We sell vacuum gripper parts to robot builders, mostly through our web shop, and post many orders as single pieces.
We need a flat vacuum suction cup for sheet metal, glass and cardboard, to go on a fitting that we already sell.

1. Carry 21 kg hanging at 60 kPa below atmosphere, with a safety factor of two. At 90 kPa, hold 560 N square to the work and 300 N along dry work.
2. Seal on flat work and on balls, drums and hollows of 300 mm radius or more. Aluminium sheet 0.5 mm thick may bow by no more than 3 mm under the cup.
3. Work from -20 to 150 °C, as some panels come straight from an oven.
4. Stand no more than 25 mm high when free and weigh no more than 120 g. Pressed on flat work, it may be no wider than 130 mm, and the fitting may sink no more than 6 mm between first touch and full vacuum.
5. Fit our fitting. Its flat underside has a bearing ring, 44 to 66 mm in diameter, standing 2.4 mm proud, and a skirt 82 mm inside and 4 mm deep. The ring has four M4 threads, equally spaced on a 55 mm circle. A 4 mm side port opens on the same circle, midway between two threads. The central port is 19 mm clear and must stay so. ISO 4762 screws come with the fitting and are tightened to 2 N m with thread sealant.
6. Customers renew worn cups themselves, with a hex key and no glue, and should throw away as little as possible.
7. It must arrive with its sealing edge undamaged, and must not go together with its air passages covered. Both cause returns.
8. We expect to sell 20,000 a year. The maker has machining, sheet metal, presswork, casting, plastic and rubber moulding, printing and surface finishing, in house or at regular suppliers.

## Design

**What the loads ask for**

Hanging work needs 21 × 9.81 × 2 = 412 N at 60 kPa, or 69 cm² of working area. The 560 N at 90 kPa needs only 62 cm², so the weaker vacuum sets the size.

Not all the area inside the lip lifts. The skirt passes part of its air pressure straight to the work, so I take a working circle halfway between the skirt's root and the sealing edge.

**How wide the lip should be**

The fitting takes a rim of about 80 mm, which lets the skirt's root sit at 86 mm or wider. Three lips on a root of 86 mm, and one on 90 mm:

| Lip | Working circle | Force at 60 kPa | Drop to the sealing edge on a drum of 300 mm radius | Verdict |
|---|---|---|---|---|
| 102 mm | 91.5 mm | 395 N | 3.9 mm | too weak |
| 112 mm | 96.5 mm | 439 N | 4.8 mm | too weak by the closer estimate below |
| 122 mm | 101.5 mm | 485 N | 5.8 mm | stronger, but harder to shut on a drum |
| 116 mm, root at 90 mm | 100.5 mm | 476 N | 5.2 mm | chosen |

These forces rank the lips but flatter them. A closer estimate, which depends on how far the vacuum reaches under the lip, gives 390 to 420 N at 112 mm, so the low end misses 412 N by 22 N. Work hangs from this cup, so the skirt's root sits 4 mm further out, and the lip with it. That widens the working circle by 4 mm too, at the low end from 91 to 95 mm, and gives 425 to 455 N. I went no wider, as drums are already harder to seal than at 112 mm. A wider lip on the same root might only lie flat on the work and lift no more.

The skirt slopes at about 45 degrees. It tapers from 2.8 mm near the root, where it acts as hinge and return spring, to 2 mm at the sealing face. That face is 2.5 mm wide. The skirt takes 14 mm of height and the interface above it 6 mm.

**Stopping the pull-down without dishing the sheet**

Nothing is driven: outside air presses the fitting down as the cavity empties. Closing the skirt takes an estimated 13 N, against some 159 N of air force at only 20 kPa.

| Stop | Result |
|---|---|
| None: the cavity roof meets the work | thin sheet has nothing behind it until it reaches the roof |
| Narrow cleats only | taller than wide, so they tip in shear |
| Broad pads, with cleats set back inside them | pads take stop and shear, cleats back thin sheet; chosen |

Sixteen pads, at their roots 9 mm wide radially and about 9.5 mm along the ring, stand 5.5 mm tall. Being broader than tall both ways, they stay upright. Their faces are 4 mm above the free lip.

That height suits curved work too. I check a ball of 300 mm radius, the tightest asked. From its crown it drops 5.2 mm at the sealing edge and 1.8 mm at the pads' inner edge. The work is then 3.4 mm above the lip where the pads stand at 4 mm, so the lip lands first with 0.6 mm to spare.

Inside the pads are 48 cleats in three rings, with faces at 5, 5.5 and 6 mm. Thin sheet is backed 1 to 2 mm behind the pads.

**Joining rubber to a screwed fitting**

Each screw at 2 N m pulls about 2 / (0.2 × 0.004) = 2,500 N. Rubber under the heads would be crushed, so a metal washer has to take the clamping.

| Way to hold the washer | Result |
|---|---|
| Bonded into the rubber | worn rubber takes good metal with it |
| Buttoned into grooves | comes apart by hand, washer reused; chosen |

The rim and a central collar each have an overhang, 3 mm thick, that closes over the washer. The fitting's ring bears on the washer, which leaves 2.4 mm for the overhangs. They are squeezed by 0.6 mm, or 20%, whatever the user's feel for torque. The rim's overhang is the gasket. The collar seals nothing, as the recess is open to the cavity through the floor holes; it carries the middle of the web.

**Getting the air out, and the screws in**

Eight 7 mm floor holes lie on the 55 mm circle. Four pass the screw heads, which bear on the washer. The other four serve the side port, so the fitting works in any of its positions. A 4 mm high head ends 10 mm above the free lip, 6 mm clear of flat work that touches the pads.

Air runs between the pads and cleats to a 25 mm throat, wider than the 19 mm port. With thin sheet against every cleat, the inner ring still leaves 16 gaps of at least 2 × 5 mm, or 160 mm². The cup itself needs no hose or cable.

**Materials and moulding**

| Piece | No. | Material | Process | What it asks of the shape |
|---|---|---|---|---|
| Cup | 1 | silicone, 50 Shore A | pressed and cured in a heated three-part mould | 3° draft on pads and cleats, rounded groove roots, parting line off the sealing face |
| Washer | 1 | aluminium 5052-H32 | stamped, tumbled, anodised | one thickness, plain holes and notches |

Silicone stays supple at -20 °C and stands 150 °C, which is too hot for ordinary nitrile rubber in long service. At 20,000 a year both a steel mould and a stamping die are worth making.

The mould's core forms the underside and meets the top plate above the lip's 0.3 mm land, so no flash crosses the sealing face. A loose ring forms the recess and both grooves, and the soft rubber is stretched off it.

The web is 4.5 mm thick over the pads. Inside a 64 mm circle it has vacuum on both faces, so 3 mm is enough there.

The cup holds 55 cm³ of silicone, or 63 g at 1.15 g/cm³. The washer holds 9.9 cm³ of metal, or 27 g in aluminium. Steel would weigh 78 g and take the product from 90 g to about 140 g, over the limit. Under a 7 mm screw head the pressure is 2,500 / 22.6 = 111 MPa, against a yield of 193 MPa.

**Putting it together and renewing it**

1. Wet the grooves with water.
2. Fold the collar's flange through the washer's bore, with the two keys in their notches. The keys line up the holes.
3. Work the rim over the washer's edge. Its 68 mm opening stretches by 11% to pass 75.4 mm.
4. Pack the cup standing on its rim, with the lip up and unloaded.

The user sets the fitting on top and tightens the four screws crosswise from below. To renew the rubber, the user takes out the screws, peels the rubber off and keeps the washer.

**Check against the brief**

| Target | Verdict |
|---|---|
| 21 kg at 60 kPa, factor two | missed if oil gets into the grooves, as the rim could slip off the washer; without oil to be tested, estimate 425 to 455 N against 412 N |
| 560 N at 90 kPa | missed if oil gets into the grooves, for the same reason; without oil to be tested, estimate 600 to 650 N, as more of the skirt lies flat than at 60 kPa |
| 300 N along dry work | to be tested; at 600 N of suction it takes a friction of 0.5 |
| Seal at 300 mm radius | to be tested; the lip lands first on a ball, but on a drum it takes suction and a push of about 50 N to shut |
| 0.5 mm sheet bows 3 mm at most | to be tested; last cleats stand 2 mm behind the pads |
| -20 to 150 °C | both materials stand it; lift and seal at 150 °C to be tested |
| 25 mm high | met, 20 mm |
| 130 mm wide when pressed | to be tested; estimate 120 mm |
| Sinks 6 mm at most | to be tested; 4 mm to the pads, about 5 mm once they are squashed at 90 kPa |
| 120 g | met, 90 g |
| Fits the fitting, port clear | met: 80 mm rim in 82 mm skirt, 25 mm throat |
| Renewed with a hex key, little waste | met; only the rubber and the screws' thread sealant are renewed |
| Undamaged in the post | to be tested in its packing, which is still to be designed and must keep all load off the lip |
| Passages cannot be covered | to be tested; the keys line up the holes, but they are soft and a washer forced in turned could squash them; if they give way, they must be made bigger before release |
| 20,000 a year | suits both processes; not costed |

The weak spots stay open, and the model does not yet have the interlocking rim and washer:

- Lift has a thin margin, 3% at the low estimate. A pull-off test on the first mouldings must show 412 N at 60 kPa.
- On a drum the lip stays slightly open at two sides under a light push, and needs suction flow to shut, with a push that I put at 50 N. The buyer has yet to say whether the robots can give both. If not, the pads must be made shorter, within the 6 mm that the fitting may sink.
- Oil in the grooves could let the rim slip off the washer near the pull-off force, so they are wetted with water only. Sheet metal can bring oil in later, so before release rim and washer must be shaped to interlock, with the gasket still tight, proved by a pull-off test with oiled grooves. Still to be worked out is a raised edge on the washer, and its groove in the rim's overhang, that holds when oiled, leaves the gasket enough rubber, and lets the rim stretch over the washer and off the mould.

design.py (build123d, millimetres) builds the pieces and their assembly, and ends with product, the parts list, where each made piece names the folder of its shop programs. Its other words: bodies: what moves as one, the first standing still; joins: how the copies of a body hold; joints: a tree, each at 0 in the pose drawn; holds_by: the pair that keeps a setting, or hand, or load; order: each copy with the way it comes from, and how far; show: about six seconds of the product at work; flexes: a piece that bends as the hinge; part_of: the larger machine; yearly: how many are made in a year; spec: the ratings, loads, sizes and flows of such a product; tools: tool points with their payload.

FILE: design.py
"""Flat vacuum cup, 116 mm, of silicone 50 Shore A, with its buttoned-in washer and without a fitting."""

import math

from build123d import *


# Skirt: the seal, the hinge and the return spring in one
LIP_D = 116
HEIGHT = 20
LIP_LAND = 0.3
LIP_FLAT = 2.5  # width of the sealing face, whose inner edge meets convex work
SHOULDER_D = 89
FLOOR_Z = 14  # shoulder, recess floor and the bore's ledge lie in one plane
ROOF_Z = 9.5  # roof of the vacuum cavity, under a web of 4.5
ROOF_D = 90  # the skirt tapers from 2.8 thick here to 2 at the sealing face
ROOT_R = 2  # blend between skirt and roof
CROWN_D = 64  # inside the pads the web has vacuum on both faces, and is cored out from below
CROWN_Z = 11  # under a web of 3
CROWN_R = 0.5

# Rim and collar: their overhangs button the washer in. The rim's is also the gasket, squeezed between washer and
# fitting; all inside it is under vacuum, so the collar only carries the middle of the web
RIM_D = 80
RIM_OPENING_D = 68
RIM_GROOVE_D = 75
COLLAR_D = 42
COLLAR_NECK_D = 36
OVERHANG_T = 3
GROOVE_R = 0.5  # keeps the grooves from tearing as they are stretched
BORE_D = 30
THROAT_D = 25
THROAT_R = 0.5  # rounded inlet
KEY_D = 4  # half-round keys on the collar's neck: they line the washer's holes up with the floor's
KEY_COUNT = 2

# Floor holes, right through the web. Every second one passes the 7 mm head of an ISO 4762 M4 screw, which bears on
# the washer and stays sunk between the cleats; the others lead to the fitting's side port
HOLE_CIRCLE_D = 55
HOLE_COUNT = 8
HOLE_START = 180 / HOLE_COUNT
FLOOR_HOLE_D = 7

# Pads: the stop of the pull-down, and the grip in shear. They are broader than tall both ways, so they stay upright
# until they slide. Vacuum squashes them by 0.8; on a drum of R300, suction and a push of 50 N shut the lip
PULL_DOWN = 4  # from the free lip to the pads' faces
PAD_CIRCLE_D = 74  # under the washer's edge and the rim's wall
PAD_W = 9
PAD_COUNT = 2 * HOLE_COUNT
PAD_GAP = 5  # air way between two pads

# Cleats: they back thin work inside the pads. Their rings step up toward the throat; rings and pads clear a ball of
# R300 by 0.6, so the lip lands first
CLEAT_Z = 5  # faces of the outer ring, which lies on the screw circle
CLEAT_STEP = 0.5  # each ring ends so much higher than the next one outside it
CLEAT_W = 4
CLEAT_PITCH = 6  # from ring to ring
CLEAT_COUNTS = (8, 24, 16)  # in each ring, from the pads inward
CHANNEL_W = 2  # air way between two cleats; every ring keeps over 100 mm2 open on the work
HOLE_GAP = FLOOR_HOLE_D + 2  # between the cleats of the outer ring
CLEAT_CORNER_R = 0.5
CLEAT_DRAFT = 3

# Washer: it fills both grooves and covers the recess floor, backs gasket and web, and is kept when the rubber is
# renewed. It is anodised in the cup's colour
WASHER_GRIP = 0.2  # a side: the rim is stretched onto it
WASHER_D = RIM_GROOVE_D + 2 * WASHER_GRIP
WASHER_BORE_D = COLLAR_NECK_D
WASHER_T = HEIGHT - OVERHANG_T - FLOOR_Z
WASHER_EDGE_R = 0.4  # tumbled, so that the rubber slips over it uncut
KEY_PLAY = 0.2  # a side
# The fitting, sold apart with its four M4 screws, reaches 2.4 into the recess and is drawn hard onto the washer with
# 2 N m and thread sealant: the screws clamp metal only, and the overhangs are squeezed by 20%
SCREW_HOLE_D = 4.5  # ISO 273 clearance for M4

# Ratings: 71 cm2 of working area give 425 N at 60 kPa of vacuum, which is 21 kg at a safety factor of two
PAYLOAD_KG = 21
VACUUM_BAR = 0.9
HOLD_N = 560  # square to the work, at full vacuum
SHEAR_N = 300  # along the work, at full vacuum


def hole_places():
    return PolarLocations(HOLE_CIRCLE_D / 2, HOLE_COUNT, HOLE_START)


def key_places():
    return PolarLocations(COLLAR_NECK_D / 2, KEY_COUNT, 90)


def corners(sketch, *points):
    return [v for v in sketch.vertices() if any(math.dist((v.X, v.Y), p) < 0.01 for p in points)]


def broken_ring(radius, width, count, gap, z):
    with BuildSketch(Plane.XY.offset(z)) as ring:
        Circle(radius + width / 2)
        Circle(radius - width / 2, mode=Mode.SUBTRACT)
        with PolarLocations(radius, count, HOLE_START):
            Rectangle(2 * width, gap, mode=Mode.SUBTRACT)
        fillet(ring.vertices(), CLEAT_CORNER_R)
    return ring.sketch


def make_washer():
    with BuildPart() as washer:
        with BuildSketch():
            Circle(WASHER_D / 2)
            Circle(WASHER_BORE_D / 2, mode=Mode.SUBTRACT)
        extrude(amount=WASHER_T)
        fillet(washer.edges().filter_by(GeomType.CIRCLE), WASHER_EDGE_R)

        # Holes for the screws and the side port, and notches for the cup's keys
        with BuildSketch():
            with hole_places():
                Circle(SCREW_HOLE_D / 2)
            with key_places():
                Circle(KEY_D / 2 + KEY_PLAY)
        extrude(amount=WASHER_T, mode=Mode.SUBTRACT)
    return washer.part


def make_cup():
    groove_z = FLOOR_Z + WASHER_T
    inlet, crown, root = (THROAT_D / 2, CROWN_Z), (CROWN_D / 2, CROWN_Z), (ROOF_D / 2, ROOF_Z)
    skirt = [(LIP_D / 2 - LIP_FLAT, 0), (LIP_D / 2, 0), (LIP_D / 2, LIP_LAND), (SHOULDER_D / 2, FLOOR_Z)]
    rim = [(RIM_D / 2, FLOOR_Z), (RIM_D / 2, HEIGHT), (RIM_OPENING_D / 2, HEIGHT), (RIM_OPENING_D / 2, groove_z)]
    grooves = [(RIM_GROOVE_D / 2, groove_z), (RIM_GROOVE_D / 2, FLOOR_Z), (COLLAR_NECK_D / 2, FLOOR_Z), (COLLAR_NECK_D / 2, groove_z)]
    collar = [(COLLAR_D / 2, groove_z), (COLLAR_D / 2, HEIGHT), (BORE_D / 2, HEIGHT)]
    ledge = [(BORE_D / 2, FLOOR_Z), (THROAT_D / 2, FLOOR_Z)]
    with BuildPart() as cup:
        # Body, from its half section
        with BuildSketch(Plane.XZ) as section:
            Polygon(inlet, crown, (CROWN_D / 2, ROOF_Z), root, *skirt, *rim, *grooves, *collar, *ledge, align=None)
            fillet(corners(section, root), ROOT_R)
            fillet(corners(section, crown), CROWN_R)
            fillet(corners(section, inlet), THROAT_R)
            fillet(corners(section, *grooves), GROOVE_R)
        revolve(axis=Axis.Z)

        # Keys, under the collar's flange
        with BuildSketch(Plane.XY.offset(FLOOR_Z)), key_places():
            Circle(KEY_D / 2)
        extrude(amount=WASHER_T)

        # Pads
        pads = broken_ring(PAD_CIRCLE_D / 2, PAD_W, PAD_COUNT, PAD_GAP, ROOF_Z)
        extrude(pads, amount=ROOF_Z - PULL_DOWN, dir=(0, 0, -1), taper=CLEAT_DRAFT)

        # Rings of cleats; under each hole an air channel runs straight from the skirt to the throat
        for ring, count in enumerate(CLEAT_COUNTS):
            radius = HOLE_CIRCLE_D / 2 - ring * CLEAT_PITCH
            face_z = CLEAT_Z + ring * CLEAT_STEP
            cleats = broken_ring(radius, CLEAT_W, count, CHANNEL_W if ring else HOLE_GAP, CROWN_Z)
            extrude(cleats, amount=CROWN_Z - face_z, dir=(0, 0, -1), taper=CLEAT_DRAFT)

        # Floor holes
        with BuildSketch(Plane.XY.offset(CROWN_Z)), hole_places():
            Circle(FLOOR_HOLE_D / 2)
        extrude(amount=FLOOR_Z - CROWN_Z, mode=Mode.SUBTRACT)
    return cup.part


if __name__ == "__main__":
    assembly = Compound(children=[
        Location((0, 0, 0)) * make_cup(),  # Cup-1
        Location((0, 0, FLOOR_Z)) * make_washer(),  # Washer-1
    ])

product = {
    "name": "Flat vacuum cup 116 mm, silicone, with washer",
    "yearly": 20000,
    "part_of": "vacuum gripper of a robot",
    "pieces": {
        "Cup": {"folder": "cup", "material": "silicone", "finish": "#f53c46 rubber"},
        "Washer": {"folder": "washer", "material": "aluminium 5052-H32", "finish": "#f53c46 anodised aluminium"},
    },
    "joins": [["Cup-1", "Washer-1", "snap"]],
    # Nothing is driven, and the one movement is the cup flexing: its lip stays on the work, while rim, collar, web and
    # cleats go down with the washer until the pads meet the work. The skirt is the guide and springs back
    "bodies": {"lip": ["Cup-1"], "head": ["Washer-1"]},
    "joints": [{"name": "pull-down", "type": "slide", "flexes": "Cup-1", "on": "lip", "moves": "head",
                "at": [0, 0, PULL_DOWN / 2], "axis": [0, 0, -1], "range": [0, PULL_DOWN], "holds_by": "load"}],
    "tools": [{"on": "Cup-1", "at": [0, 0, 0], "payload_kg": PAYLOAD_KG}],
    # Wetted with water, the collar's flange is folded through the washer's bore, and the rim worked over its edge
    "order": [{"put": ["Cup-1"]}, {"put": ["Washer-1"], "from": [0, 0, 1], "travel": HEIGHT - FLOOR_Z + WASHER_T}],
    "show": [
        {"move": {"pull-down": 1}, "seconds": 1},  # the robot sets the lip on the work
        {"move": {"pull-down": PULL_DOWN}, "seconds": 1},  # vacuum draws the pads down
        {"move": {"pull-down": PULL_DOWN}, "seconds": 1},  # the work is held
        {"move": {"pull-down": 0}, "seconds": 1},  # vented, the skirt springs back
        {"move": {"pull-down": PULL_DOWN}, "seconds": 1},  # the next pick
        {"move": {"pull-down": 0}, "seconds": 1},
    ],
    "spec": {
        "size": [LIP_D, LIP_D, HEIGHT],
        "grams": 90,
        "mates": [["Washer-1", f"PCD {HOLE_CIRCLE_D}"]],
        "loads": [{"on": "Washer-1", "newtons": HOLD_N, "way": [0, 0, 1]}, {"on": "Washer-1", "newtons": SHEAR_N, "way": [1, 0, 0]}],
        "flows": [{"of": "air", "bar": -VACUUM_BAR, "in": [0, 0, 1], "out": [0, 0, HEIGHT - 1], "bore": 19}],  # the throat passes a G1/2 port's bore
    },
}
